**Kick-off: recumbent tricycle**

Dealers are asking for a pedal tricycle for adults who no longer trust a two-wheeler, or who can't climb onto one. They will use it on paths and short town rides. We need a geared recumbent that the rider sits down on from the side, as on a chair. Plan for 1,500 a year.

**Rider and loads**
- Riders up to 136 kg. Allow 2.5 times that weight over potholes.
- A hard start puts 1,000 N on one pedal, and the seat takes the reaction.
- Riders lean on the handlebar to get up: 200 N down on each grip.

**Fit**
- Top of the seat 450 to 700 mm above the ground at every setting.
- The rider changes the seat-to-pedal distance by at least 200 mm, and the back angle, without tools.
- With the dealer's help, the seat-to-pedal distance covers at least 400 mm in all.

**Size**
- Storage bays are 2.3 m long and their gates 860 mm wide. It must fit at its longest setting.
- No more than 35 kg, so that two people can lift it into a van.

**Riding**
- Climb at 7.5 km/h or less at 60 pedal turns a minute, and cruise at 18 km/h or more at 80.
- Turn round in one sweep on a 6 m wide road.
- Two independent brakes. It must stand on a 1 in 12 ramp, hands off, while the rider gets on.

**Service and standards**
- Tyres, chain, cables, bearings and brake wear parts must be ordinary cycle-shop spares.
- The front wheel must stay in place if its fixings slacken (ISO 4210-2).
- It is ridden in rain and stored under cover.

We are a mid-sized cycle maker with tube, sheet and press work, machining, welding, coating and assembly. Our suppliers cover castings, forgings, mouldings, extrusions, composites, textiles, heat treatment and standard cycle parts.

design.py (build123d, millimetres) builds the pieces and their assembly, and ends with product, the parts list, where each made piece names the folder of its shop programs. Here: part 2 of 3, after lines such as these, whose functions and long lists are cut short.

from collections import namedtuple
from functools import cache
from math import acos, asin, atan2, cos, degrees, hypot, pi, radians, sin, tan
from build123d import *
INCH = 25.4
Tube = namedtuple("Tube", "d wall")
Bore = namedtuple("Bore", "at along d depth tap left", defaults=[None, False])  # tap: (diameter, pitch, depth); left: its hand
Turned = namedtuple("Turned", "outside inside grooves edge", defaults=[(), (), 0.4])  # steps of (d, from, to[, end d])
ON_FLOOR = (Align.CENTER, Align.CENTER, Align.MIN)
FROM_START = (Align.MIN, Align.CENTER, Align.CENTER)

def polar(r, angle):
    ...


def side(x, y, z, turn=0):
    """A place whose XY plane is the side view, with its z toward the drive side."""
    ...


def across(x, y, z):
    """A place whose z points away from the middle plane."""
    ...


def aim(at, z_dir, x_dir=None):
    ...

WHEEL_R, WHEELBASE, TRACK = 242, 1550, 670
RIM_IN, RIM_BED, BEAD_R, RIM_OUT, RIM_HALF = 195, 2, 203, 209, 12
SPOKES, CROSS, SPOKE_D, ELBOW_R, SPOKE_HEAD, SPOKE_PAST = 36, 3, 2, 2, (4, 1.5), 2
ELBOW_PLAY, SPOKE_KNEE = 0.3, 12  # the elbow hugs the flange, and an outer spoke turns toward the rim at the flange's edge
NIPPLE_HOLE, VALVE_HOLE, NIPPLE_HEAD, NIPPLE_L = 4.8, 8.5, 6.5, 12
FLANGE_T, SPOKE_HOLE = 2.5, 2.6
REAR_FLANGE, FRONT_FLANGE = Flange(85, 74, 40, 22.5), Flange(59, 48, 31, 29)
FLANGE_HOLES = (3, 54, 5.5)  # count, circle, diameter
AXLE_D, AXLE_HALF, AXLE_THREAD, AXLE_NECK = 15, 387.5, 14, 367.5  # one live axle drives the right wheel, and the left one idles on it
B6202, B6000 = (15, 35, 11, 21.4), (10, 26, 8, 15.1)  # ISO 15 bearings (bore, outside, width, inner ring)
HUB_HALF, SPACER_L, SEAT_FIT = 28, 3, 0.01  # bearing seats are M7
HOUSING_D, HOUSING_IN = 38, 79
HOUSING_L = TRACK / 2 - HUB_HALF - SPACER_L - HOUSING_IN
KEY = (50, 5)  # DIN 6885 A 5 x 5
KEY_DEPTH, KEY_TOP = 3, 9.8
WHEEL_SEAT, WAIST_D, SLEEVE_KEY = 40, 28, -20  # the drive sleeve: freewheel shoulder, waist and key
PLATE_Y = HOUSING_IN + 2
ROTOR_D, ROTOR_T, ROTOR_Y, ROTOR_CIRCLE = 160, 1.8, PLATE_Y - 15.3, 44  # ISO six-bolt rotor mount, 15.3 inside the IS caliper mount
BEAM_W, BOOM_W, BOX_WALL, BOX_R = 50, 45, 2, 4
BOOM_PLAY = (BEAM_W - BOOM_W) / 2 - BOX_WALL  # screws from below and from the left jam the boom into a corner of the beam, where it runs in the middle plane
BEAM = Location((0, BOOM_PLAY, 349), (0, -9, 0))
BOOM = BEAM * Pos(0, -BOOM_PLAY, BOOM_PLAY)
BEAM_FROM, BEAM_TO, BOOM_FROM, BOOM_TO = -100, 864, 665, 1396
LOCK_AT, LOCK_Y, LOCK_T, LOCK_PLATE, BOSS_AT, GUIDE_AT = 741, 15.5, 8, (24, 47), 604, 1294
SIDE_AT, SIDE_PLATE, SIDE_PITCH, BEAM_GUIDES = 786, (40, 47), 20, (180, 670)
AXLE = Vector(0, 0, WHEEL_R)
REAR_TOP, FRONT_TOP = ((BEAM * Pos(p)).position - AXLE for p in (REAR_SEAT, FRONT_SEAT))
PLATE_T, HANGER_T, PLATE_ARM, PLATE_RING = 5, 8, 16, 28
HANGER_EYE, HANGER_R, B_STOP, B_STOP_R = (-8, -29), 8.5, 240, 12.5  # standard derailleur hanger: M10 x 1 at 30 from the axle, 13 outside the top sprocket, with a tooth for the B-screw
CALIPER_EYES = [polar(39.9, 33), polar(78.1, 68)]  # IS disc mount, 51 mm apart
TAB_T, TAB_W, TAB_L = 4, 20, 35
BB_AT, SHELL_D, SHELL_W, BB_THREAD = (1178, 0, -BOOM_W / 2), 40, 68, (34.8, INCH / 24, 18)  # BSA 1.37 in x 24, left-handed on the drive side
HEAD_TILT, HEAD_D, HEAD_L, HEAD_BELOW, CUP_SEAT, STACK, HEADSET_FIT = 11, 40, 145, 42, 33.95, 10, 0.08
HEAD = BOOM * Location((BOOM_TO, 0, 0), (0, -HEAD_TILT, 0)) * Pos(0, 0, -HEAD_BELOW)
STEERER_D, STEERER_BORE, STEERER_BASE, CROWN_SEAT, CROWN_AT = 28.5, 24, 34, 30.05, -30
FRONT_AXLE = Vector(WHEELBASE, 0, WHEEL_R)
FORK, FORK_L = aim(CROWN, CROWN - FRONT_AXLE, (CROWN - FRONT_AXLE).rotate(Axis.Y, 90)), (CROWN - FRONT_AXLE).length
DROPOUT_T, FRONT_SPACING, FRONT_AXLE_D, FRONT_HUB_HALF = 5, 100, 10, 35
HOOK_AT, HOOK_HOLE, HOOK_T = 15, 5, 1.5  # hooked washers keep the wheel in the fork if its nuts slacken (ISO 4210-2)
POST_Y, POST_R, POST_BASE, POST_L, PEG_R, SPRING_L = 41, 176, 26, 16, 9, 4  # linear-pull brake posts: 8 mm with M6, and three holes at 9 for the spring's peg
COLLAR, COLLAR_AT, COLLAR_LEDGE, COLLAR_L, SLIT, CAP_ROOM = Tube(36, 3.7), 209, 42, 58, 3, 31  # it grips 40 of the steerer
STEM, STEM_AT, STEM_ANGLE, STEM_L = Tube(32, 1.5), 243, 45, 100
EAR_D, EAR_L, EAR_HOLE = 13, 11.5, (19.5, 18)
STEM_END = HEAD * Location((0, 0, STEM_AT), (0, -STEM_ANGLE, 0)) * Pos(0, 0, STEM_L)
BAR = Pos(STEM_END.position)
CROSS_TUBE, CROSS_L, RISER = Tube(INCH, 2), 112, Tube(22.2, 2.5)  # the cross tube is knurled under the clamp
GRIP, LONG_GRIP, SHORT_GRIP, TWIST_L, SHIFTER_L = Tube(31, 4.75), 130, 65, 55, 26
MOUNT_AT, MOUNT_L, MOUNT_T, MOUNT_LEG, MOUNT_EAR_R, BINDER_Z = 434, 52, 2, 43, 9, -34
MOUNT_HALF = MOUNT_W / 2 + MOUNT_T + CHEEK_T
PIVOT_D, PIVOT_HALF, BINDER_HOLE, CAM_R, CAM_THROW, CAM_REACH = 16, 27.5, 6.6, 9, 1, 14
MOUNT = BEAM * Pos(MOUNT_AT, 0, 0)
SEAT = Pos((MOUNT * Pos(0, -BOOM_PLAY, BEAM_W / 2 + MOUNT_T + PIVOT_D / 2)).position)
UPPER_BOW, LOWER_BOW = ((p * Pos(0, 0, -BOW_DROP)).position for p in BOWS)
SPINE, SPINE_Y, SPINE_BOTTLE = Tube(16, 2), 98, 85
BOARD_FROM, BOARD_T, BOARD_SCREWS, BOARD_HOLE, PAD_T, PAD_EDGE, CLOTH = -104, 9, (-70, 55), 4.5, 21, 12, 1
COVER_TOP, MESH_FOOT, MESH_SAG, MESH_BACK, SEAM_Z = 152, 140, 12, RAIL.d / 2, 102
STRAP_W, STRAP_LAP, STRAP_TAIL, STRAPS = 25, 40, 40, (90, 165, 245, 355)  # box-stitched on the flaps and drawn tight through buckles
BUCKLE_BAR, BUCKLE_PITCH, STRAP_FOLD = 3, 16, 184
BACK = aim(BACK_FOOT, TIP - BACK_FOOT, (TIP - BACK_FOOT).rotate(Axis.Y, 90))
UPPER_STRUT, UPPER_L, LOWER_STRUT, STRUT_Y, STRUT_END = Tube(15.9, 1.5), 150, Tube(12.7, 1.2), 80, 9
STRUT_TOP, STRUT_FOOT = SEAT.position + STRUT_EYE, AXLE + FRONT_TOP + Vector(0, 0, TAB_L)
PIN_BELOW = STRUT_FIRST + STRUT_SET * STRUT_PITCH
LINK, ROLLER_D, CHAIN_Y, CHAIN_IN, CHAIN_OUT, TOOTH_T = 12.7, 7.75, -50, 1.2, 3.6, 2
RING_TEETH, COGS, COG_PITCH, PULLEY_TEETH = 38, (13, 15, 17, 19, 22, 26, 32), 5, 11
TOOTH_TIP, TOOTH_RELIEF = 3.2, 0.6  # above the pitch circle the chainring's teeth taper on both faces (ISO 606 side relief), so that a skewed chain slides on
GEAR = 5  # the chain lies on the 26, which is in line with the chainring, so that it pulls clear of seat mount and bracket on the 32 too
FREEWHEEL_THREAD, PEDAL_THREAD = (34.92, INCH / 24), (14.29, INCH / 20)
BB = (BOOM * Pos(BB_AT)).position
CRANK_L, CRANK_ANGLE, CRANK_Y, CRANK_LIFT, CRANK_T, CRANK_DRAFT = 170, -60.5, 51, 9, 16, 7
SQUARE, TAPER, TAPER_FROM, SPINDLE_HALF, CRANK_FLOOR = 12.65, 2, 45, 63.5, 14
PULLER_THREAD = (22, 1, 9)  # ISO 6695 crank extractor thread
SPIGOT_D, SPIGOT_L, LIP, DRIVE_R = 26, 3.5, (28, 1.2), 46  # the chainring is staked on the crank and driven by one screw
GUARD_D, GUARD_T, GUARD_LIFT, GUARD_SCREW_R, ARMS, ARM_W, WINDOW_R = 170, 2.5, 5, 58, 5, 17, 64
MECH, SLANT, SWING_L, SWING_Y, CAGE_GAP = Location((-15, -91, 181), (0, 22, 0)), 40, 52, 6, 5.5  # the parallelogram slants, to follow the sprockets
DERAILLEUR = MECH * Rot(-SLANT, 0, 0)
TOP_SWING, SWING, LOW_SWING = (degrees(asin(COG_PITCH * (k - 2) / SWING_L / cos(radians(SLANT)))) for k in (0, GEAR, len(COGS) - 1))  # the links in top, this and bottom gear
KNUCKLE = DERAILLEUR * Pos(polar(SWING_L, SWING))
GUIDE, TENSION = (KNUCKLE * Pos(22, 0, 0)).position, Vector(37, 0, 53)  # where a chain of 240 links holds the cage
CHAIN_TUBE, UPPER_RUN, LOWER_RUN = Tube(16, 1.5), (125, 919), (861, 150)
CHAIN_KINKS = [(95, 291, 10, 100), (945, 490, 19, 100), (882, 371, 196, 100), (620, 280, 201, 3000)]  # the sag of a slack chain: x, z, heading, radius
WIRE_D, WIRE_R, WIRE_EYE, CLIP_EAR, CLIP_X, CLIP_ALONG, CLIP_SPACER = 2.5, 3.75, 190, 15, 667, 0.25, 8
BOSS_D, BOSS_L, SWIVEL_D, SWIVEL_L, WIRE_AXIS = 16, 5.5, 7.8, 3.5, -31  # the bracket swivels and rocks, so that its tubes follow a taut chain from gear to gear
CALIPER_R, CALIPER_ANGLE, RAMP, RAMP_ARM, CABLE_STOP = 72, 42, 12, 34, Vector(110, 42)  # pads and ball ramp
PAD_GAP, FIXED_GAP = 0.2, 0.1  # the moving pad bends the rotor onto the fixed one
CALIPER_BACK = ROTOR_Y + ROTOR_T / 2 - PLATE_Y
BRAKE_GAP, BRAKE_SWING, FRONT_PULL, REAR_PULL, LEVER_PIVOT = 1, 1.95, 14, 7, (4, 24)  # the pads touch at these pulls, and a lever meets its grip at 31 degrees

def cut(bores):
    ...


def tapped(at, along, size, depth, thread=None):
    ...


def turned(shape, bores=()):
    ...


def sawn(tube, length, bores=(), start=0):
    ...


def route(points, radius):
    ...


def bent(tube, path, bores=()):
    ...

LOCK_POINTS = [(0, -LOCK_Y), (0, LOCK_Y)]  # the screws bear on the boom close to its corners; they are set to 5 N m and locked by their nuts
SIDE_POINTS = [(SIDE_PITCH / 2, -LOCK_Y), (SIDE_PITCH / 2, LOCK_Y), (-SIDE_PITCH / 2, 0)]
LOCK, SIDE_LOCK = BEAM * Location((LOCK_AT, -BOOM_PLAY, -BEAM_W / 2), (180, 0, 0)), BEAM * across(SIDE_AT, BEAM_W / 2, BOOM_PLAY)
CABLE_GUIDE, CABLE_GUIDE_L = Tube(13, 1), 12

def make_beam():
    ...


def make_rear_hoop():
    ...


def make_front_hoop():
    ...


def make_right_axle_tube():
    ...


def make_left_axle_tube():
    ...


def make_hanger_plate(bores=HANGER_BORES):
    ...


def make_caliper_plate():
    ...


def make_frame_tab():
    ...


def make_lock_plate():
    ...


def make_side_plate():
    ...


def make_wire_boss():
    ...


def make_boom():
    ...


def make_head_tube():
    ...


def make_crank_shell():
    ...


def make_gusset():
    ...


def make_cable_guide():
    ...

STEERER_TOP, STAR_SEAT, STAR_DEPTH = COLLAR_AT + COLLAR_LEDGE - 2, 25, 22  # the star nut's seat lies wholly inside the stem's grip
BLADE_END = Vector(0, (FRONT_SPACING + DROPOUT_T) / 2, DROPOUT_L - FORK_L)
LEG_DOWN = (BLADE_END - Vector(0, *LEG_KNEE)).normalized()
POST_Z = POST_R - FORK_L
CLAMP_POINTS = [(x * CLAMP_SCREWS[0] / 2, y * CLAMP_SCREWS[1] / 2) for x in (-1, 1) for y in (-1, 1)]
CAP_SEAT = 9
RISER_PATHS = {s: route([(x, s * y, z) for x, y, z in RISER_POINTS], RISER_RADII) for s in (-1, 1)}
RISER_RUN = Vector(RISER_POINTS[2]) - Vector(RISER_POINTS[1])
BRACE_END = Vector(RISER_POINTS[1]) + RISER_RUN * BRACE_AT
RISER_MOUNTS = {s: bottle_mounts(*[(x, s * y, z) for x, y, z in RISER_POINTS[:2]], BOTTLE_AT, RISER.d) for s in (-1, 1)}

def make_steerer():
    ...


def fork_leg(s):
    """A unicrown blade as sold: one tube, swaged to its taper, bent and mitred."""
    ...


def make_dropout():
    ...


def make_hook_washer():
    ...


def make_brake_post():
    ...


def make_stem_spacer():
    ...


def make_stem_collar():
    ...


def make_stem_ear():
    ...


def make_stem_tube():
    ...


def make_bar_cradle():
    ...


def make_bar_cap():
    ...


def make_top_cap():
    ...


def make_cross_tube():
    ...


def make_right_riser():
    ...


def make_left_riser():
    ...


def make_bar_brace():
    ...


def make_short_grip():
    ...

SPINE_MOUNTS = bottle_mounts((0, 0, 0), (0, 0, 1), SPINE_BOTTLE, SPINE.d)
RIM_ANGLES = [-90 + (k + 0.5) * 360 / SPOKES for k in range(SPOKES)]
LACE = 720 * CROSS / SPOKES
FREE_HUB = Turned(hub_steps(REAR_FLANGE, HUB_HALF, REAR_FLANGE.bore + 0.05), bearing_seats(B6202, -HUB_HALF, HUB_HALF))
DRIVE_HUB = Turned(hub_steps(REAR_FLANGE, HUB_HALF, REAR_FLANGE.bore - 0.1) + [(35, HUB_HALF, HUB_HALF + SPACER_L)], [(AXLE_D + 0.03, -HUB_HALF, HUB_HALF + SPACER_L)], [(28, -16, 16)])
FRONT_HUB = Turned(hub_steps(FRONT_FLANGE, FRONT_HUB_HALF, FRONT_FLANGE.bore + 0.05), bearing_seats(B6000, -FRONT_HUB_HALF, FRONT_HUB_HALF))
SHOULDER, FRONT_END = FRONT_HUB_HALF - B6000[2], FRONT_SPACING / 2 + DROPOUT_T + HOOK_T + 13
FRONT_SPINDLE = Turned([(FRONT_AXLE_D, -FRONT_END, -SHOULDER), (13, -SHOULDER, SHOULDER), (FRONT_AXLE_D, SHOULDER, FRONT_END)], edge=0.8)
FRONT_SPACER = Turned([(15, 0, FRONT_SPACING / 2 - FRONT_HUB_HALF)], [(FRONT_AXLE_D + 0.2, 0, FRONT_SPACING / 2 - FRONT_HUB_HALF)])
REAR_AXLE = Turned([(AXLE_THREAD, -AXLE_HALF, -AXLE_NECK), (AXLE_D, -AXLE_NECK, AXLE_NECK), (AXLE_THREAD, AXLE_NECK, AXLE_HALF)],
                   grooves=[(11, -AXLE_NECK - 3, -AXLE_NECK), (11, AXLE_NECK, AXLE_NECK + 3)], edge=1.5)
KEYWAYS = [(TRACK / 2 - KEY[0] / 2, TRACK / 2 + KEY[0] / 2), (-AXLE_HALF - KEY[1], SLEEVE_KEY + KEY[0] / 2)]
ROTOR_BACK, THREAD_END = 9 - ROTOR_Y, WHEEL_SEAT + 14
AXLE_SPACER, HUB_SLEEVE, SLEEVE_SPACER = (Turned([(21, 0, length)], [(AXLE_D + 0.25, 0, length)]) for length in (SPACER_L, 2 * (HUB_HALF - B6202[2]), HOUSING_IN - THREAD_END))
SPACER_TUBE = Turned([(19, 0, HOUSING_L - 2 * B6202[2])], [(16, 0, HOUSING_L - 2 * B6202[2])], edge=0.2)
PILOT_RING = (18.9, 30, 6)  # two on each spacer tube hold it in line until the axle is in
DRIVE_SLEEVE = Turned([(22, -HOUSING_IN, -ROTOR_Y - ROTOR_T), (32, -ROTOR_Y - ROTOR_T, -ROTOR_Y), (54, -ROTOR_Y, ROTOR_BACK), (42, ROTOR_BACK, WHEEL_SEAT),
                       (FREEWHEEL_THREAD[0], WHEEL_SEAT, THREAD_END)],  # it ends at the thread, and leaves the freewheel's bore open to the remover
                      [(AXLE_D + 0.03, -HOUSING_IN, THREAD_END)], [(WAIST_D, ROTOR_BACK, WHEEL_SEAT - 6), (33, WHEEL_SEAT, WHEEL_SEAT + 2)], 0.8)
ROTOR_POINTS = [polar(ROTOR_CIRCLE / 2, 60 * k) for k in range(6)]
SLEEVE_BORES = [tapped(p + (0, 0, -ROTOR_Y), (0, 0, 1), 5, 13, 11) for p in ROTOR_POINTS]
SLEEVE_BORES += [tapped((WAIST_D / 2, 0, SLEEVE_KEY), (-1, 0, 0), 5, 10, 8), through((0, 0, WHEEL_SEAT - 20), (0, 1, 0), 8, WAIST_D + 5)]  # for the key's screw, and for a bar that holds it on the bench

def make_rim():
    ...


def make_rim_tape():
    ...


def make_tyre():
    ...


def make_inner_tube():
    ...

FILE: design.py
def spoke_path(flange, outer):
    """From under the head, through the flange and on to the rim's bed. An outer spoke leaves on the flange's outside."""
    reach = (polar(RIM_IN + RIM_BED / 2, 0) - polar(flange.circle / 2, LACE)).length
    elbow, bed = Vector(0, 0, FLANGE_T + ELBOW_PLAY + SPOKE_D / 2), Vector(reach, 0, -flange.inner if outer else flange.inner + FLANGE_T)
    bends = [elbow, elbow + (SPOKE_KNEE, 0, 0)] if outer else [elbow]
    return route([(0, 0, 0), *bends, bed + (bed - bends[-1]).normalized() * SPOKE_PAST], ELBOW_R)


def spoke(flange, outer):
    with BuildPart() as part:
        add(bent(Tube(SPOKE_D, 0), spoke_path(flange, outer)))
        Cylinder(SPOKE_HEAD[0] / 2, SPOKE_HEAD[1], align=(Align.CENTER, Align.CENTER, Align.MAX))
    return part.part


def make_rear_outer_spoke():
    return spoke(REAR_FLANGE, True)


def make_rear_inner_spoke():
    return spoke(REAR_FLANGE, False)


def make_front_outer_spoke():
    return spoke(FRONT_FLANGE, True)


def make_front_inner_spoke():
    return spoke(FRONT_FLANGE, False)


@cache
def lacing(flange, outer):
    """The places of a wheel's outer or inner spokes, and of their nipples."""
    path, spokes, nipples = spoke_path(flange, outer), [], []
    for k, angle in enumerate(RIM_ANGLES):
        if k // 2 % 2 == outer:
            s = 1 if k % 2 else -1
            hole, bed = polar(flange.circle / 2, angle + (LACE if outer else -LACE)), polar(RIM_IN + RIM_BED / 2, angle)
            head = hole + (0, 0, s * (flange.inner if outer else flange.inner + FLANGE_T))
            spokes.append(aim(head, (0, 0, s if outer else -s), bed - hole))
            way = Plane(spokes[-1]).from_local_coords(path % 1) - head
            lean = radians(way.get_angle(bed))
            nipples.append(aim(bed + way * (RIM_BED / 2 + NIPPLE_HEAD / 2 * sin(lean)) / cos(lean), way))
    return spokes, nipples


def make_nipple():
    return turned(Turned([(4, 2 - NIPPLE_L, 0), (NIPPLE_HEAD, 0, 2)], [(SPOKE_D, 2 - NIPPLE_L, 2)], edge=0))


def flange_holes(flange):
    """Each hole as (centre, diameter)."""
    count, circle, d = FLANGE_HOLES
    return [(Vector(), flange.bore), *((polar(flange.circle / 2, 720 * k / SPOKES), SPOKE_HOLE) for k in range(SPOKES // 2)),
            *((polar(circle / 2, 360 * k / count + 30), d) for k in range(count) if circle < flange.circle)]


def hub_flange(flange):
    with BuildPart() as part:
        with BuildSketch():
            Circle(flange.d / 2)
            for at, d in flange_holes(flange):
                with Locations(at):
                    Circle(d / 2, mode=Mode.SUBTRACT)
        extrude(amount=FLANGE_T)
    return part.part


def make_rear_flange():
    return hub_flange(REAR_FLANGE)


def make_front_flange():
    return hub_flange(FRONT_FLANGE)


def flange_places(flange):
    return [Location((0, 0, z), (0, 0, a)) for z, a in ((-flange.inner - FLANGE_T, RIM_ANGLES[0]), (flange.inner, RIM_ANGLES[1]))]


def make_free_hub():
    return turned(FREE_HUB)


def keyed(shape, bores=()):
    with BuildPart() as part:
        add(turned(shape, bores))
        Box(KEY_TOP, KEY[1], TRACK, align=FROM_START, mode=Mode.SUBTRACT)
    return part.part


def make_drive_hub():
    return keyed(DRIVE_HUB)


def make_front_hub():
    return turned(FRONT_HUB)


def make_front_axle():
    return turned(FRONT_SPINDLE)


def make_front_spacer():
    return turned(FRONT_SPACER)


def make_key():
    with BuildPart() as part:
        with BuildSketch(Plane.YZ):
            SlotOverall(*KEY, 90)
        extrude(amount=KEY[1])
    return part.part


def make_rear_axle():
    with BuildPart() as part:
        add(turned(REAR_AXLE))
        with BuildSketch(Plane.YZ.offset(AXLE_D / 2 - KEY_DEPTH)):
            for start, end in KEYWAYS:
                with Locations((0, (start + end) / 2)):
                    SlotOverall(end - start, KEY[1], 90)
        extrude(amount=KEY[1], mode=Mode.SUBTRACT)
    return part.part


def make_axle_spacer():
    return turned(AXLE_SPACER)


def make_hub_sleeve():
    return turned(HUB_SLEEVE)


def make_spacer_tube():
    return turned(SPACER_TUBE)


def make_drive_sleeve():
    return keyed(DRIVE_SLEEVE, SLEEVE_BORES)


def make_sleeve_spacer():
    return turned(SLEEVE_SPACER)


def make_rotor():
    with BuildPart() as part:
        with BuildSketch():
            Circle(ROTOR_D / 2)
            Circle(16.5, mode=Mode.SUBTRACT)
            with Locations(*ROTOR_POINTS):
                Circle(2.65, mode=Mode.SUBTRACT)
            with PolarLocations(0, 6):
                add(rotor_window(), mode=Mode.SUBTRACT)
            for r, start in ((69, 0), (75, 7.5)):
                with PolarLocations(r, 24, start):
                    Circle(2.5, mode=Mode.SUBTRACT)
        extrude(amount=ROTOR_T)
    return part.part


def rotor_window():
    with BuildSketch() as window:
        with BuildLine():
            Polyline(polar(62, 35), polar(29, 10), polar(29, 48), polar(62, 85))
            RadiusArc(polar(62, 85), polar(62, 35), 62)
        make_face()
        fillet(window.vertices(), 3)
    return window.sketch


# ---- Drive, drawn in the side view

def pitch_r(teeth):
    return LINK / 2 / sin(pi / teeth)


def sprocket(teeth):
    """ISO 606 tooth gaps, the first on +x."""
    r, seat, step = pitch_r(teeth), ROLLER_D / 2 + 0.15, 360 / teeth
    gap = [Vector(r, 0) + polar(seat, a) for a in (-115, 180, 115)]
    tip = [polar(r + TOOTH_TIP, step / 2 + s * degrees(0.7 / r)) for s in (-1, 1)]
    tooth = [Edge.make_three_point_arc(*gap), *Wire.make_polygon([gap[2], *tip, gap[0].rotate(Axis.Z, step)], close=False).edges()]
    return Face(Wire([e.rotate(Axis.Z, k * step) for k in range(teeth) for e in tooth]))


def wrap(circles):
    """The straights and arcs of a band round (centre, radius); it turns left round a positive radius."""
    runs = []
    for (a, ra), (b, rb) in zip(circles, circles[1:] + circles[:1]):
        left = polar(1, degrees(atan2((b - a).Y, (b - a).X) - asin((rb - ra) / (b - a).length)) + 90)
        runs.append(Edge.make_line(a - left * ra, b - left * rb))
    return runs, [Edge.make_tangent_arc(a @ 1, a % 1, b @ 0) for a, b in zip(runs, runs[1:] + runs[:1])]


def flat(point):
    return Vector(point.X, point.Z)


def at_x(run, x):
    return run @ ((x - (run @ 0).X) / (run @ 1 - run @ 0).X)


KINKS = [(Vector(x, z) + polar(r, heading + 90), r) for x, z, heading, r in CHAIN_KINKS]
RUNS, ARCS = wrap([(flat(AXLE), -pitch_r(COGS[GEAR])), *KINKS[:2], (flat(BB), -pitch_r(RING_TEETH)), *KINKS[2:],
                   (flat(TENSION), -pitch_r(PULLEY_TEETH)), (flat(GUIDE), pitch_r(PULLEY_TEETH))])

UPPER_ENDS = [at_x(RUNS[1], x) for x in UPPER_RUN]
LOWER_PATH = Wire([Edge.make_line(at_x(RUNS[4], LOWER_RUN[0]), RUNS[4] @ 1), ARCS[4], Edge.make_line(RUNS[5] @ 0, at_x(RUNS[5], LOWER_RUN[1]))])
CLIPS = [Location(at, (0, 0, degrees(atan2(way.Y, way.X)))) for at, way in ((at_x(RUNS[1], CLIP_X), RUNS[1] % 0), (LOWER_PATH @ CLIP_ALONG, -(LOWER_PATH % CLIP_ALONG)))]
CLIP_EYES = [(p * Pos(0, CLIP_EAR)).position for p in CLIPS]
BOSS = BEAM * across(BOSS_AT, -BEAM_W / 2, 0)
WIRE_LOOP = [(flat(BOSS.position) + polar(r, WIRE_AXIS + angle), turn * WIRE_R) for r, angle, turn in ((10.3, 31, -1), (3, 120, 1), (3, -120, 1), (10.3, -31, -1))]  # a keyhole round the swivel
WIRE_RUNS, WIRE_ARCS = wrap([(CLIP_EYES[0], WIRE_R), *WIRE_LOOP, (CLIP_EYES[1], WIRE_R)])
WIRE_PATH = Wire([JernArc(WIRE_RUNS[0] @ 0, -(WIRE_RUNS[0] % 0), WIRE_R, -WIRE_EYE), *WIRE_RUNS[:5], *WIRE_ARCS[:4],
                  JernArc(WIRE_RUNS[4] @ 1, WIRE_RUNS[4] % 1, WIRE_R, WIRE_EYE)])

GUARD_POINTS = [polar(GUARD_SCREW_R, (k + 0.5) * 360 / ARMS) for k in range(ARMS)]
CRANK_TOP = CRANK_LIFT + CRANK_T
BOLT_SEAT = Bore((0, 0, CRANK_TOP), (0, 0, -1), 21, CRANK_TOP - CRANK_FLOOR, PULLER_THREAD)
PEDAL_BORE = Bore((CRANK_L, 0, CRANK_TOP), (0, 0, -1), 13, CRANK_T + 9, (*PEDAL_THREAD, CRANK_T + 3))
RIGHT_CRANK_BORES, LEFT_CRANK_BORES = [BOLT_SEAT, PEDAL_BORE], [BOLT_SEAT, PEDAL_BORE._replace(left=True)]
DRIVE_BORE = tapped((DRIVE_R, 0, 0), (0, 0, 1), 8, 19, 15)


@cache
def chain_pins():
    """Link by link round the chain, from the chainring's tooth gap under the crank."""
    path = Wire([e for pair in zip(RUNS, ARCS) for e in pair])
    pins = [flat(BB) + polar(pitch_r(RING_TEETH), CRANK_ANGLE)]
    u = path.param_at_point(pins[0])
    for _ in range(round(path.length / LINK) - 1):
        step = LINK / path.length
        step *= LINK / (path @ ((u + step) % 1) - pins[-1]).length
        u = (u + step) % 1
        pins.append(path @ u)
    return pins


def in_mesh(centre, y):
    """The place of a sprocket whose first tooth gap holds a roller."""
    way = min(chain_pins(), key=lambda p: round((p - flat(centre)).length, 1)) - flat(centre)
    return side(centre.X, y, centre.Z, degrees(atan2(way.Y, way.X)))


def make_chain():
    pins = chain_pins()
    links = list(zip(pins[-1:] + pins, pins, pins[1:] + pins[:1]))
    waists = [corner for a, b, c in links for corner in ((b, c - a, 4.4), ((b + c) / 2, c - b, 2.9))]
    outer, inner = (Wire.make_polygon([p + (way.normalized() * s * w).rotate(Axis.Z, 90) for p, way, w in waists]) for s in (1, -1))
    plates = Solid.extrude(Face(outer, [inner]), (0, 0, CHAIN_OUT - CHAIN_IN))
    corners = [[b + (c - a).normalized().rotate(Axis.Z, 90 * k) * ROLLER_D / 2 - (0, 0, CHAIN_IN) for k in range(4)] for a, b, c in links]
    rollers = [Solid.extrude(Face(Wire.make_polygon(points)), (0, 0, 2 * CHAIN_IN)) for points in corners]
    return (Pos(0, 0, CHAIN_IN) * plates).fuse(Pos(0, 0, -CHAIN_OUT) * plates, *rollers, glue=True)


def make_upper_chain_tube():
    return sawn(CHAIN_TUBE, (UPPER_ENDS[1] - UPPER_ENDS[0]).length)


def make_lower_chain_tube():
    return bent(CHAIN_TUBE, LOWER_PATH)


def make_tube_bracket():
    return bent(Tube(WIRE_D, 0), WIRE_PATH)


def make_tube_clip():
    r = CHAIN_TUBE.d / 2 + 1.5
    with BuildPart() as part:
        Cylinder(r, 10, rotation=(0, 90, 0))
        with BuildSketch(Plane.XY.offset(-r)):
            with Locations((0, CLIP_EAR / 2)):
                SlotCenterToCenter(CLIP_EAR, 9.8, 90)
            with Locations((0, CLIP_EAR)):
                Circle(2.2, mode=Mode.SUBTRACT)
        extrude(amount=3)
        Cylinder(CHAIN_TUBE.d / 2, 10, rotation=(0, 90, 0), mode=Mode.SUBTRACT)
    return part.part


def crank_forging(stock=0):
    """Along x, with its two pads toward z = 0 and the parting in the middle of the arm."""
    boss, eye = 20, 13.5
    with BuildPart() as part:
        with BuildSketch(Plane.XY.offset(CRANK_LIFT + CRANK_T / 2)) as plan:
            with BuildLine():
                Polyline((0, boss), (50, boss), (95, eye), (CRANK_L, eye))
                ThreePointArc((CRANK_L, eye), (CRANK_L + eye, 0), (CRANK_L, -eye))
                Polyline((CRANK_L, -eye), (95, -eye), (50, -boss), (0, -boss))
                ThreePointArc((0, -boss), (-boss, 0), (0, boss))
            make_face()
            fillet(plan.vertices().filter_by_position(Axis.X, 10, 100), 150)
        extrude(amount=CRANK_T / 2, taper=CRANK_DRAFT)
        mirror(about=Plane.XY.offset(CRANK_LIFT + CRANK_T / 2))
        fillet(part.edges().group_by(Axis.Z)[-1], 4)
        fillet(part.edges().group_by(Axis.Z)[0], 1.5)
        for x, r, below in ((0, 15, SPIGOT_L + stock), (DRIVE_R, 8, stock)):
            with Locations((x, 0, -below)):
                slope = tan(radians(CRANK_DRAFT))
                Cone(r - below * slope, r + CRANK_LIFT * slope, CRANK_LIFT + below, align=ON_FLOOR)
        fillet([e for e in part.edges().filter_by_position(Axis.Z, CRANK_LIFT, CRANK_LIFT) if e.is_closed], 1.5)
    return part.part


def square_at(y):
    """The taper's width across flats, so far from the middle plane."""
    return SQUARE + 2 * (SPINDLE_HALF - y) * tan(radians(TAPER))


def crank(bores, spigot=()):
    with BuildPart() as part:
        add(crank_forging())
        if spigot:
            split(bisect_by=Plane.XY)
            add(turned(Turned(spigot, edge=0)))
        with BuildSketch(Plane.XY.offset(TAPER_FROM - CRANK_Y)):
            Rectangle(square_at(TAPER_FROM), square_at(TAPER_FROM))
        extrude(amount=CRANK_TOP, taper=TAPER, mode=Mode.SUBTRACT)
        cut(bores)
    return part.part


def make_right_crank(staked=True):
    spigot = [(LIP[0], -TOOTH_T - LIP[1], -TOOTH_T), (SPIGOT_D, -TOOTH_T, 0)] if staked else [(SPIGOT_D, -SPIGOT_L, 0)]
    return crank([*RIGHT_CRANK_BORES, DRIVE_BORE], spigot)


def make_left_crank():
    return crank(LEFT_CRANK_BORES)


def ring_window():
    half = 180 / ARMS
    with BuildSketch() as window:
        apex, corner = ARM_W / 2 / sin(radians(half)), half - degrees(asin(ARM_W / 2 / WINDOW_R))
        with BuildLine():
            Polyline(polar(WINDOW_R, corner), (apex, 0), polar(WINDOW_R, -corner))
            ThreePointArc(polar(WINDOW_R, -corner), (WINDOW_R, 0), polar(WINDOW_R, corner))
        make_face()
        fillet(window.vertices().sort_by(Axis.X)[0], 15)
        fillet(window.vertices().group_by(Axis.X)[-1], 3)
    return window.sketch


def chainring_blank():
    with BuildPart() as part:
        with BuildSketch():
            add(sprocket(RING_TEETH))
            with PolarLocations(0, ARMS - 1, 360 / ARMS, 360 - 360 / ARMS):
                add(ring_window(), mode=Mode.SUBTRACT)
            for at, d in (((0, 0), SPIGOT_D + 0.2), ((DRIVE_R, 0), 8.2), *((p, 3.2) for p in GUARD_POINTS)):
                with Locations(at):
                    Circle(d / 2, mode=Mode.SUBTRACT)
        extrude(amount=TOOTH_T)
    return part.part


def make_chainring():
    r = pitch_r(RING_TEETH)
    with BuildPart() as part:
        add(chainring_blank())
        with BuildSketch(Plane.XZ):
            for z, s in ((0, 1), (TOOTH_T, -1)):
                Polygon((r, z), (r + 1.5 * TOOTH_TIP, z), (r + 1.5 * TOOTH_TIP, z + 1.5 * s * TOOTH_RELIEF))
        revolve(axis=Axis.Z, mode=Mode.SUBTRACT)
    return part.part


def make_chain_guard():
    with BuildPart() as part:
        with BuildSketch():
            Circle(GUARD_D / 2)
            Circle(17, mode=Mode.SUBTRACT)
            with PolarLocations(0, ARMS):
                add(ring_window(), mode=Mode.SUBTRACT)
        extrude(amount=GUARD_T)
        fillet(part.edges().group_by(Axis.Z)[-1], 1.2)
        for z, mode in ((GUARD_T, Mode.ADD), (0, Mode.SUBTRACT)):  # a bead on each arm, and one round the rim
            with BuildSketch(Plane.XY.offset(z)):
                Circle(GUARD_D / 2 - 4)
                Circle(WINDOW_R + 4, mode=Mode.SUBTRACT)
                with PolarLocations(40, ARMS, 180 / ARMS):
                    SlotOverall(24, 6)
            extrude(amount=1, taper=30, mode=mode)
        with Locations(*(p - Vector(0, 0, GUARD_LIFT) for p in GUARD_POINTS)):
            Cone(3, 3.15, GUARD_LIFT, align=ON_FLOOR)
            Cylinder(1.15, GUARD_LIFT + GUARD_T, align=ON_FLOOR, mode=Mode.SUBTRACT)
    return part.part


# ---- Bought cycle parts

def make_bracket_body():
    half, (d, _, depth) = SHELL_W / 2, BB_THREAD
    return turned(Turned([(32, 4 - half, half - depth + 2), (d, half - depth + 2, half), (39, half, half + 3)], [(20.1, 4 - half, half + 3)], edge=0))


def make_bracket_cup():
    half, (d, _, depth) = SHELL_W / 2, BB_THREAD
    return turned(Turned([(39, -half - 3, -half), (d, -half, depth - 2 - half)], [(20.1, -half - 3, 4 - half), (32, 4 - half, depth - 2 - half)], edge=0))


def make_crank_spindle():
    with BuildPart() as part:
        with BuildSketch(Plane.XY.offset(TAPER_FROM), Plane.YX.offset(TAPER_FROM)):
            Rectangle(square_at(TAPER_FROM), square_at(TAPER_FROM))
        extrude(amount=SPINDLE_HALF - TAPER_FROM, taper=TAPER)
        Cylinder(10, 2 * TAPER_FROM)
        with BuildSketch(Plane.XY.offset(TAPER_FROM), Plane.YX.offset(TAPER_FROM)):
            Circle(12)
            Circle(8.5, mode=Mode.SUBTRACT)
        extrude(amount=SPINDLE_HALF, mode=Mode.SUBTRACT)
        cut([Bore((0, 0, s * SPINDLE_HALF), (0, 0, -s), 8, 22) for s in (-1, 1)])
    return part.part


def make_pedal_spindle():
    return turned(Turned([(PEDAL_THREAD[0], -12, 0), (18, 0, 9), (11, 9, 88), (15, 88, 94)]))


def make_pedal():
    with BuildPart() as part:
        with BuildSketch(Plane.XY.offset(14)):
            RectangleRounded(84, 20, 4)
            with GridLocations(25, 20, 4, 2):
                RegularPolygon(4, 4)
            with GridLocations(48, 0, 2, 1):
                SlotOverall(18, 7, mode=Mode.SUBTRACT)
        extrude(amount=82)
        with BuildSketch(Plane.XZ):
            with Locations((0, 55)):
                with GridLocations(46, 39, 2, 2):
                    RectangleRounded(24, 31, 4)
        extrude(amount=20, both=True, mode=Mode.SUBTRACT)
        with Locations((0, 0, 9.1)):
            Cylinder(11, 87, align=ON_FLOOR)
        cut([Bore((0, 0, 0), (0, 0, 1), 11.1, 100), Bore((0, 0, 87.9), (0, 0, 1), 16, 10)])
    return part.part


def make_freewheel_body():
    return turned(Turned([(42, 0, 2.5), (39, 2.5, 36.5), (42, 36.5, 38)], [(FREEWHEEL_THREAD[0], 0, 15), (24, 15, 38)], edge=0))


def make_sprockets():
    with BuildPart() as part:
        with Locations((0, 0, CHAIN_Y + WHEEL_SEAT + 2.6)):
            add(ring(39.1, 44, 33.8))
        cogs = [Pos(0, 0, (GEAR - k) * COG_PITCH - TOOTH_T / 2) * sprocket(teeth).make_holes([Wire.make_circle(21)]) for k, teeth in enumerate(COGS)]
        extrude(cogs, TOOTH_T, dir=(0, 0, 1))
    return part.part


def knuckle(x, y, pegs):
    """Two cheeks over the derailleur's links, with the pins between them."""
    with BuildPart() as part:
        with Locations((x[0], y[0], -10), (x[0], y[0], 10)):
            Box(x[1] - x[0], y[1] - y[0], 3.8, align=(Align.MIN, Align.MIN, Align.CENTER))
        fillet(part.edges().filter_by(Axis.Z), 4)
        with Locations(*pegs):
            Cylinder(1.5, 20)
    return part.part


def make_derailleur_body():
    stops = [Vector(9, s * 4.5).rotate(Axis.Z, swing) + (0, s * SWING_Y) for s, swing in ((-1, TOP_SWING), (1, LOW_SWING))]
    hanger = MECH.inverse() * side(HANGER_EYE[0], -PLATE_Y - HANGER_T, WHEEL_R + HANGER_EYE[1])
    eye = flat(hanger.position)
    with BuildPart() as part:
        with Locations(Rot(-SLANT, 0, 0)):
            add(knuckle((-10, 13), (-16, 18), [(0, -SWING_Y), (0, SWING_Y), *stops]))  # two pivots, two limit screws
        with BuildSketch(Plane.XZ.offset(-hanger.position.Y)):
            Polygon((-18, -14), (-5, -14), (-5, 18), eye + (8, 0), eye - Vector(18, 4))
            with Locations(eye):
                Circle(9.5)
        extrude(amount=18)
        with Locations(hanger * Rot(0, 0, B_STOP)):  # the B-screw bears on the hanger's tooth
            with Locations((B_STOP_R - 1, -8, 0)):
                Box(7, 6, 2 * HANGER_T - 2)
            with Locations(aim((B_STOP_R - 1.8, 0, -HANGER_T / 2), (0, -1, 0))):
                Cylinder(2, 17, align=ON_FLOOR)
            Cylinder(5.1, 18, align=ON_FLOOR, mode=Mode.SUBTRACT)
        with Locations(aim((-14, -6, -10), (-1, 0, -0.5))):
            Cylinder(4.5, 16, align=ON_FLOOR)  # barrel adjuster
    return part.part


def make_derailleur_link():
    with BuildPart() as part:
        with BuildSketch():
            with Locations((SWING_L / 2, 0)):
                SlotCenterToCenter(SWING_L, 6)
            with Locations((0, 0), (SWING_L, 0)):
                Circle(1.55, mode=Mode.SUBTRACT)
        extrude(amount=8, both=True)
    return part.part


def make_derailleur_knuckle():
    """Its barrel holds the cage's pivot and spring."""
    with BuildPart() as part:
        add(knuckle((-5, 16), (-11, 11), [(0, -SWING_Y), (0, SWING_Y)]))
        with Locations(KNUCKLE.inverse() * side(GUIDE.X, CHAIN_Y - CAGE_GAP - 2.1, GUIDE.Z)):
            Cylinder(14, 32, align=ON_FLOOR)
            Cylinder(4.05, 26, align=ON_FLOOR, mode=Mode.SUBTRACT)
    return part.part


def make_derailleur_cage():
    """About its pivot, which is the guide pulley's axis."""
    tension = flat(TENSION - GUIDE)
    keeper = tension + tension.normalized().rotate(Axis.Z, -70) * 33
    with BuildPart() as part:
        with BuildSketch(Plane.XY.offset(CAGE_GAP), Plane.XY.offset(-CAGE_GAP - 2)):
            for a, b, w in ((Vector(), tension, 15), (tension, keeper, 7)):
                with Locations((a + b) / 2):
                    SlotCenterToCenter((b - a).length, w, degrees(atan2((b - a).Y, (b - a).X)))
            Circle(24)
            with Locations(tension):
                Circle(12)
        extrude(amount=2)
        with Locations((0, 0), tension, keeper):
            Cylinder(2.5, 2 * CAGE_GAP)
        with Locations((0, 0, CAGE_GAP)):
            Cylinder(4, 28, align=ON_FLOOR)
    return part.part


def make_pulley():
    with BuildPart() as part:
        extrude(Pos(0, 0, -TOOTH_T / 2) * sprocket(PULLEY_TEETH), TOOTH_T, dir=(0, 0, 1))
        Cylinder(7, 2 * CAGE_GAP - 0.2)
        Cylinder(2.55, 2 * CAGE_GAP, mode=Mode.SUBTRACT)
    return part.part


def make_caliper():
    """About the axle, with the rotor's middle at z = 0."""
    pad, back = polar(CALIPER_R, CALIPER_ANGLE), CALIPER_BACK
    with BuildPart() as part:
        with BuildSketch(Plane.XY.offset(back)):
            with Locations(Location(pad, (0, 0, CALIPER_ANGLE))):
                Circle(17)
                with Locations((12, 0)):
                    RectangleRounded(24, 44, 8)
        extrude(amount=13 - back)
        with BuildSketch(Plane.XY.offset(back)):
            for eye in CALIPER_EYES:
                with Locations((eye + pad) / 2):
                    SlotCenterToCenter((eye - pad).length, 14, degrees(atan2((eye - pad).Y, (eye - pad).X)))
        extrude(amount=9)
        with Locations(Location(CABLE_STOP + (0, 0, 9), (0, 0, -20))):
            Box(40, 9, 8, align=(Align.MAX, Align.CENTER, Align.CENTER))
            Box(8, 10, 22, align=(Align.MAX, Align.CENTER, Align.CENTER))
        Cylinder(ROTOR_D / 2 + 2, ROTOR_T + 3, mode=Mode.SUBTRACT)
        with Locations(pad - (0, 0, ROTOR_T / 2 + FIXED_GAP)):
            Cylinder(8, 2, align=(Align.CENTER, Align.CENTER, Align.MAX))  # the fixed pad, set by its own screw
        cut([Bore(pad, (0, 0, 1), 16, 14), *(Bore(e + (0, 0, back), (0, 0, 1), 6, 9) for e in CALIPER_EYES)])
    return part.part


def make_caliper_arm():
    with BuildPart() as part:
        with BuildSketch(Plane.XY.offset(14)):
            Circle(12)
            with Locations(polar(RAMP_ARM / 2, -65)):
                SlotCenterToCenter(RAMP_ARM, 11, -65)
        extrude(amount=4)
        with Locations((0, 0, ROTOR_T / 2 + PAD_GAP)):
            Cylinder(8, 14, align=ON_FLOOR)  # ball ramp and moving pad
    return part.part


def brake_arm(s):
    """About its post, with the pad toward -s y."""
    face = s * (RIM_HALF + BRAKE_GAP - POST_Y)
    with BuildPart() as part:
        with BuildSketch(Plane.YZ.offset(5)) as arm:
            Polygon((-6 * s, 0), (8 * s, 0), (11 * s, 40), (-2 * s, 108), (-9 * s, 108), (-2 * s, 45))
            with Locations((-6 * s, 104)):
                Circle(7)
        extrude(amount=10)
        with Locations(((POST_L + SPRING_L) / 2, 0, 0)):
            Cylinder(9, POST_L - SPRING_L - 0.2, rotation=(0, 90, 0))
            Cylinder(4.05, POST_L, rotation=(0, 90, 0), mode=Mode.SUBTRACT)
        with BuildSketch(Plane.XZ.offset(-face)):
            SlotArc(Edge.make_circle(BEAD_R - 0.5, Plane((-POST_BASE, -POST_R, 0)), 73, 86), 8)
        extrude(amount=-9 * s)
        with Locations(aim((10, face + 8 * s, 23.3), (0, s, 0))):
            Cylinder(3, 36, align=ON_FLOOR)
    return part.part


def make_brake_spring():
    """The cup round an arm's return spring, whose leg is the peg."""
    with BuildPart() as part:
        add(ring(8.1, 22, SPRING_L))
        with Locations((0, -PEG_R, 0)):
            Cylinder(1, 3, align=(Align.CENTER, Align.CENTER, Align.MAX))
    return part.part


def make_lever_bracket():
    """On the bar, which runs outward along x; y is forward."""
    with BuildPart() as part:
        Cylinder(15, 16, rotation=(0, 90, 0))
        with BuildSketch() as plan:
            Polygon((-8, 10), (8, 10), (8, 19), (12, 28), (6, 44), (-8, 60), (-24, 60), (-24, 46))
            fillet(plan.vertices().filter_by_position(Axis.Y, 20, 70), 3)
        extrude(amount=8, both=True)
        with Locations((-6, 16, 0)):
            Box(40, 60, 8.4, align=(Align.MIN, Align.MIN, Align.CENTER), mode=Mode.SUBTRACT)
        with Locations(LEVER_PIVOT):
            Cylinder(2.5, 16)
        with Locations((-33, 53)):
            Cylinder(5, 22, rotation=(0, 90, 0))  # barrel adjuster
        with Locations((-12, 44, 0)):
            Cylinder(2.5, 36)  # parking pin
        Cylinder(RISER.d / 2, 30, rotation=(0, 90, 0), mode=Mode.SUBTRACT)
    return part.part


def make_lever_blade():
    with BuildPart() as part:
        with BuildSketch() as plan:
            Polygon((-1, 22), (9, 21), (24, 50), (56, 61), (104, 79), (102, 85), (53, 68), (14, 62), (-6, 58), (-6, 42))
            fillet(plan.vertices().filter_by_position(Axis.X, 12, 70), 12)
            with Locations(LEVER_PIVOT):
                Circle(6.5)
                Circle(2.55, mode=Mode.SUBTRACT)
        extrude(amount=4, both=True)
        with Locations((105, 83)):
            Sphere(6.5)
    return part.part


def make_shifter():
    with BuildPart() as part:
        add(turned(Turned([(32, 0, 6, 50), (50, 6, SHIFTER_L), (25, SHIFTER_L, SHIFTER_L + TWIST_L - 2), (30, SHIFTER_L + TWIST_L - 2, SHIFTER_L + TWIST_L)], [(RISER.d, 0, SHIFTER_L + TWIST_L)], edge=0)))
        with Locations(aim((14, -16, 18), (1, -0.7, -0.8))):
            Cylinder(5, 34, align=ON_FLOOR)  # cable outlet
    return part.part


def make_twist_grip():
    return turned(Turned([(44, 0.1, 14, 35), (35, 14, TWIST_L - 2.1)], [(25.1, 0.1, TWIST_L - 2.1)], [(33, z, z + 2) for z in range(19, 48, 7)]))


def plug(tube, d, depth=12):
    return turned(Turned([(tube.d - 2 * tube.wall + 0.08, -depth, 0), (d, 0, 3)], edge=1))


def make_headset_cup():
    return turned(Turned([(CUP_SEAT + HEADSET_FIT, -10, 0), (45, 0, 6)], [(31, -10, 3), (38, 3, 6)]))


def headset_race(bore):
    return turned(Turned([(37.9, 3, 6.2), (44, 6.2, STACK, 38)], [(bore, 3, STACK)], edge=0))


# ---- Standard parts

def screw(d, length, head, height, domed=False):
    with BuildPart() as part:
        Cylinder(head / 2, height, align=ON_FLOOR)
        fillet(part.edges().sort_by(Axis.Z)[-1], height * (0.75 if domed else 0.1))
        with BuildSketch(Plane.XY.offset(height)):
            RegularPolygon(d * (0.31 if domed else 0.4), 6, major_radius=False)
        extrude(amount=-height * 0.55, mode=Mode.SUBTRACT)
        Cylinder(d / 2, length, align=(Align.CENTER, Align.CENTER, Align.MAX))
    return part.part


def set_screw(d, length):
    with BuildPart() as part:
        Cylinder(d / 2, length, align=(Align.CENTER, Align.CENTER, Align.MAX))
        with BuildSketch():
            RegularPolygon(d / 4, 6, major_radius=False)
        extrude(amount=-d / 2, mode=Mode.SUBTRACT)
    return part.part

def nut(d, flats, height, collar=0, flange=0):
    with BuildPart() as part:
        with BuildSketch():
            RegularPolygon(flats / 2, 6, major_radius=False)
        extrude(amount=height)
        Cylinder(flats * 0.47, height + collar, align=ON_FLOOR)
        if flange:
            Cylinder(flange / 2, 1.8, align=ON_FLOOR)
        Cylinder(d / 2, height + collar, align=ON_FLOOR, mode=Mode.SUBTRACT)
    return part.part


def ring(bore, d, height):
    return turned(Turned([(d, 0, height)], [(bore, 0, height)], edge=0))


def insert(d):
    return turned(Turned([(d, -6, 0), (10, 0, 1)], [(5, -6, 1)], edge=0))


def inner_ring(bearing):
    return ring(bearing[0], bearing[3], bearing[2])


def outer_ring(bearing):
    _, d, w, inner = bearing
    return turned(Turned([(d, 0, w)], [(d - 5, 0, 0.3), (inner + 0.1, 0.3, w - 0.3), (d - 5, w - 0.3, w)], edge=0))


def copies(name, *numbers):
    return [f"{name}-{n}" for n in numbers]


if __name__ == "__main__":
    SIDES, FLIP = (-1, 1), Rot(180, 0, 0)
    axle = side(*AXLE)
    wheels = [side(0, -TRACK / 2, WHEEL_R), side(0, TRACK / 2, WHEEL_R), side(*FRONT_AXLE)]
    laced = list(zip(wheels, (REAR_FLANGE, REAR_FLANGE, FRONT_FLANGE)))
    nipples = [w * p for w, flange in laced for outer in (True, False) for p in lacing(flange, outer)[1]]

    bearings = [across(0, s * y, WHEEL_R) for s in SIDES for y in (HOUSING_IN, HOUSING_IN + HOUSING_L - B6202[2])]
    bearings += [wheels[1] * Pos(0, 0, z) for z in (HUB_HALF - B6202[2], -HUB_HALF)]
    hub_bearings = [wheels[2] * Pos(0, 0, z) for z in (SHOULDER, -FRONT_HUB_HALF)]
    hub_end = TRACK / 2 + HUB_HALF + SPACER_L
    lower_y, upper_y = STRUT_Y - LOWER_STRUT.d / 2, STRUT_Y - UPPER_STRUT.d / 2
    strut = STRUT_TOP - STRUT_FOOT
    pin_at = STRUT_TOP - strut.normalized() * PIN_BELOW
    tubes = [across(0, s * (HOUSING_IN + B6202[2]), WHEEL_R) for s in SIDES]
    cups = [HEAD * FLIP, HEAD * Pos(0, 0, HEAD_L)]
    cradle, cap = STEM_END * Rot(-90, 0, 0), STEM_END * Rot(90, 0, 0)
    ear = HEAD * Pos(EAR_HOLE[0], 0, COLLAR_AT + EAR_HOLE[1])
    posts = [FORK * Pos(0, s * POST_Y, POST_Z) for s in SIDES]
    studs = [p * aim((0, 0, 0), (1, 0, 0), (0, LEG_DOWN.Y, s * LEG_DOWN.Z)) for s, p in zip(SIDES, posts)]
    hooks = [FORK * aim((0, s * (FRONT_SPACING / 2 + DROPOUT_T), -FORK_L), (0, s, 0), (-s, 0, 0)) for s in SIDES]
    ends = [BAR * aim(p @ 1, p % 1, (p % 1).cross(Vector(0, 0, s))) for s, p in RISER_PATHS.items()]  # z outward, x forward
    levers = [e * Pos(0, 0, -reach - 12) * aim((0, 0, 0), (0, 1, 0), (0, 0, 1)) for e, reach in zip(ends, (SHORT_GRIP + TWIST_L + SHIFTER_L, LONG_GRIP))]
    shifter = ends[0] * Pos(0, 0, -SHORT_GRIP - TWIST_L - SHIFTER_L)
    spines = [SEAT * aim(LOWER_BOW + (0, s * SPINE_Y, 0), UPPER_BOW - LOWER_BOW, (UPPER_BOW - LOWER_BOW).rotate(Axis.Y, 90)) for s in SIDES]
    bottles = [BAR * p for s in SIDES for p in RISER_MOUNTS[s]] + [spine * p for spine in spines for p in SPINE_MOUNTS]
    binder = MOUNT * across(0, MOUNT_HALF + CAM_REACH, BINDER_Z) * Rot(0, 0, 180)
    crank_axle = side(*BB, CRANK_ANGLE)
    cranks = [crank_axle * Pos(0, 0, CRANK_Y), crank_axle * Location((0, 0, -CRANK_Y), (0, 180, 0))]
    pedals = [across(*(c * Pos(CRANK_L, 0, CRANK_TOP)).position) * Rot(0, 0, tilt) for c, tilt in zip(cranks, (7, -11))]
    ring_at = cranks[0] * Pos(0, 0, -TOOTH_T)
    chain = side(0, CHAIN_Y, 0)
    eyes = [chain * Pos(*tuple(p)[:2], -CHAIN_TUBE.d / 2 - 1.5 - CLIP_SPACER) for p in CLIP_EYES]
    caliper = side(0, ROTOR_Y + ROTOR_T / 2, WHEEL_R)
    ramp = caliper * Pos(polar(CALIPER_R, CALIPER_ANGLE))
    hanger = across(HANGER_EYE[0], -PLATE_Y - HANGER_T - 18, WHEEL_R + HANGER_EYE[1])

    def each(places, piece):
        return [p * piece for p in places]

    def both(x, y, z):
        return [across(x, s * y, z) for s in SIDES]

    links = [DERAILLEUR * Location((0, s * SWING_Y, 0), (0, 0, SWING)) for s in SIDES]
    jacks = [place * Pos(*p, LOCK_T) for place, points in ((LOCK, LOCK_POINTS), (SIDE_LOCK, SIDE_POINTS[:2])) for p in points]
    buckles = [SEAT * BACK * Location((-MESH_BACK - 2 * CLOTH - BUCKLE_BAR / 2, 0, z + STRAP_W / 2), (0, 0, 90)) for z in STRAPS]
    pins = [aim(pin_at + (0, s * (STRUT_Y + UPPER_STRUT.d / 2), 0), (0, s, 0), strut) for s in SIDES]
    pulley, m5_nut = make_pulley(), nut(5, 8, 4.7, 1.5)
    assembly = Compound(children=[
        BEAM * make_beam(),  # Beam-1
        aim(AXLE, REAR_TOP, REAR_TOP.rotate(Axis.Y, 90)) * make_rear_hoop(),  # Rear hoop-1
        aim(AXLE, FRONT_TOP, FRONT_TOP.rotate(Axis.Y, 90)) * make_front_hoop(),  # Front hoop-1
        across(0, -HOUSING_IN, WHEEL_R) * make_right_axle_tube(),  # Right axle tube-1
        across(0, HOUSING_IN, WHEEL_R) * make_left_axle_tube(),  # Left axle tube-1
        side(0, -PLATE_Y, WHEEL_R) * make_hanger_plate(),  # Hanger plate-1
        side(0, PLATE_Y + PLATE_T, WHEEL_R) * make_caliper_plate(),  # Caliper plate-1
        *each([side(top.X, s * (lower_y - 1 - TAB_T / 2), WHEEL_R + top.Z, 90) for top in (FRONT_TOP, REAR_TOP) for s in SIDES], make_frame_tab()),  # Frame tab
        LOCK * make_lock_plate(),  # Lock plate-1
        SIDE_LOCK * make_side_plate(),  # Side plate-1
        *each([BEAM * Location((x, 0, -(BEAM_W + CABLE_GUIDE.d) / 2), (0, 90, 0)) for x in BEAM_GUIDES], make_cable_guide()),  # Beam guide
        BOSS * make_wire_boss(),  # Wire boss-1
        BOOM * make_boom(),  # Boom-1
        HEAD * make_head_tube(),  # Head tube-1
        side(*BB) * make_crank_shell(),  # Crank shell-1
        BOOM * side(BOOM_TO - HEAD_D / 2 / cos(radians(HEAD_TILT)) - BOOM_W / 2 * tan(radians(HEAD_TILT)), 0, BOOM_W / 2) * make_gusset(),  # Gusset-1
        BOOM * Location((GUIDE_AT, 0, -(BOOM_W + CABLE_GUIDE.d) / 2), (0, 90, 0)) * make_cable_guide(),  # Cable guide-1
        *each([p * Pos(0, 0, 20 - LOCK_T - BOX_WALL - 2 * BOOM_PLAY) for p in jacks], set_screw(8, 20)),  # Boom screw
        *each(jacks, nut(8, 13, 4)),  # Boom nut
        SIDE_LOCK * Pos(*SIDE_POINTS[2], LOCK_T) * screw(8, 16, 13, 8),  # Index screw-1

        *each(bearings, outer_ring(B6202)),  # Bearing outer ring
        *each(bearings, inner_ring(B6202)),  # Bearing inner ring
        axle * make_rear_axle(),  # Rear axle-1
        axle * make_drive_sleeve(),  # Drive sleeve-1
        axle * Pos(0, 0, WHEEL_SEAT) * make_freewheel_body(),  # Freewheel body-1
        in_mesh(AXLE, CHAIN_Y) * make_sprockets(),  # Sprockets-1
        axle * Pos(0, 0, -ROTOR_Y - ROTOR_T) * make_rotor(),  # Rotor-1
        *each([axle * Pos(p.X, p.Y, -ROTOR_Y - ROTOR_T) * FLIP for p in ROTOR_POINTS], screw(5, 10, 8.5, 5)),  # Rotor screw
        axle * Pos(0, 0, THREAD_END) * make_sleeve_spacer(),  # Sleeve spacer-1
        *each(tubes, make_spacer_tube()),  # Spacer tube
        *each([p * Pos(0, 0, z) for p in tubes for z in (10, SPACER_TUBE.outside[0][2] - 10 - PILOT_RING[2])], ring(*PILOT_RING)),  # Pilot ring
        *each([axle * Pos(AXLE_D / 2 - KEY_DEPTH, 0, z) for z in (TRACK / 2, SLEEVE_KEY)], make_key()),  # Key
        axle * Location((AXLE_D / 2 - KEY_DEPTH + KEY[1] + 5, 0, SLEEVE_KEY), (0, 90, 0)) * set_screw(5, 5),  # Key screw-1
        *each([*both(0, HOUSING_IN + HOUSING_L, WHEEL_R), across(0, hub_end - SPACER_L, WHEEL_R)], make_axle_spacer()),  # Axle spacer
        wheels[1] * Pos(0, 0, B6202[2] - HUB_HALF) * make_hub_sleeve(),  # Hub sleeve-1
        *each(both(0, hub_end, WHEEL_R), ring(15, 28, 2.5)),  # Axle washer
        *each(both(0, hub_end + 2.5, WHEEL_R), nut(14, 21, 12.8, 4.2)),  # Axle nut

        wheels[0] * make_drive_hub(),  # Drive hub-1
        wheels[1] * make_free_hub(),  # Free hub-1
        wheels[2] * make_front_hub(),  # Front hub-1
        *each([w * p for w in wheels[:2] for p in flange_places(REAR_FLANGE)], make_rear_flange()),  # Rear flange
        *each([wheels[2] * p for p in flange_places(FRONT_FLANGE)], make_front_flange()),  # Front flange
        *each([w * p for w in wheels[:2] for p in lacing(REAR_FLANGE, True)[0]], make_rear_outer_spoke()),  # Rear outer spoke
        *each([w * p for w in wheels[:2] for p in lacing(REAR_FLANGE, False)[0]], make_rear_inner_spoke()),  # Rear inner spoke
        *each([wheels[2] * p for p in lacing(FRONT_FLANGE, True)[0]], make_front_outer_spoke()),  # Front outer spoke
        *each([wheels[2] * p for p in lacing(FRONT_FLANGE, False)[0]], make_front_inner_spoke()),  # Front inner spoke
        *each(nipples, make_nipple()),  # Nipple
        *each(wheels, make_rim()),  # Rim
        *each(wheels, make_rim_tape()),  # Rim tape
        *each(wheels, make_inner_tube()),  # Inner tube
        *each(wheels, make_tyre()),  # Tyre
        *each(hub_bearings, outer_ring(B6000)),  # Hub bearing outer ring
        *each(hub_bearings, inner_ring(B6000)),  # Hub bearing inner ring
        wheels[2] * make_front_axle(),  # Front axle-1
        *each(both(WHEELBASE, FRONT_HUB_HALF, WHEEL_R), make_front_spacer()),  # Front spacer
        *each(hooks, make_hook_washer()),  # Hook washer
        *each([p * Pos(0, 0, HOOK_T) for p in hooks], nut(10, 15, 10, flange=21.8)),  # Front nut

        HEAD * make_steerer(),  # Steerer-1
        FORK * fork_leg(-1),  # Right leg-1
        FORK * fork_leg(1),  # Left leg-1
        *each([FORK * side(0, s * BLADE_END.Y, -FORK_L) for s in SIDES], make_dropout()),  # Dropout
        *each(studs, make_brake_post()),  # Brake post
        *each(cups, make_headset_cup()),  # Headset cup
        cups[0] * headset_race(CROWN_SEAT - HEADSET_FIT),  # Crown race-1
        cups[1] * headset_race(STEERER_D + 0.1),  # Top race-1
        cups[1] * Pos(0, 0, STACK) * make_stem_spacer(),  # Stem spacer-1
        HEAD * Pos(0, 0, COLLAR_AT) * make_stem_collar(),  # Stem collar-1
        *each([ear * Rot(90 * s, 0, 0) for s in SIDES], make_stem_ear()),  # Stem ear
        STEM_END * Pos(0, 0, -STEM_L) * make_stem_tube(),  # Stem tube-1
        cradle * make_bar_cradle(),  # Bar cradle-1
        cap * make_bar_cap(),  # Bar cap-1
        *each([cap * across(x, CAP_SEAT, z) for x, z in CLAMP_POINTS], screw(5, 20, 8.5, 5)),  # Bar screw
        ear * across(0, -SLIT / 2 - EAR_L, 0) * screw(6, 35, 10, 6),  # Pinch screw-1
        ear * across(0, SLIT / 2 + EAR_L, 0) * nut(6, 10, 5.2, 1.8),  # Pinch nut-1
        HEAD * Pos(0, 0, STEERER_TOP - STAR_DEPTH + 1) * ring(6, STAR_SEAT, 10),  # Star nut-1
        HEAD * Pos(0, 0, COLLAR_AT + COLLAR_LEDGE) * make_top_cap(),  # Top cap-1
        HEAD * Pos(0, 0, COLLAR_AT + COLLAR_LEDGE + 4) * screw(6, 30, 10, 6),  # Top screw-1

        BAR * Rot(90, 0, 0) * make_cross_tube(),  # Cross tube-1
        BAR * make_right_riser(),  # Right riser-1
        BAR * make_left_riser(),  # Left riser-1
        BAR * aim((BRACE_END.X, 0, BRACE_END.Z), (0, 1, 0), (RISER_RUN.X, 0, RISER_RUN.Z)) * make_bar_brace(),  # Bar brace-1
        *each([BAR * p for p in both(0, CROSS_L / 2, 0)], plug(CROSS_TUBE, INCH)),  # Cross tube plug
        *each(levers, make_lever_bracket()),  # Lever bracket
        *each(levers, make_lever_blade()),  # Lever blade
        shifter * make_shifter(),  # Shifter-1
        shifter * Pos(0, 0, SHIFTER_L) * make_twist_grip(),  # Twist grip-1

        ends[0] * FLIP * make_short_grip(),  # Short grip-1
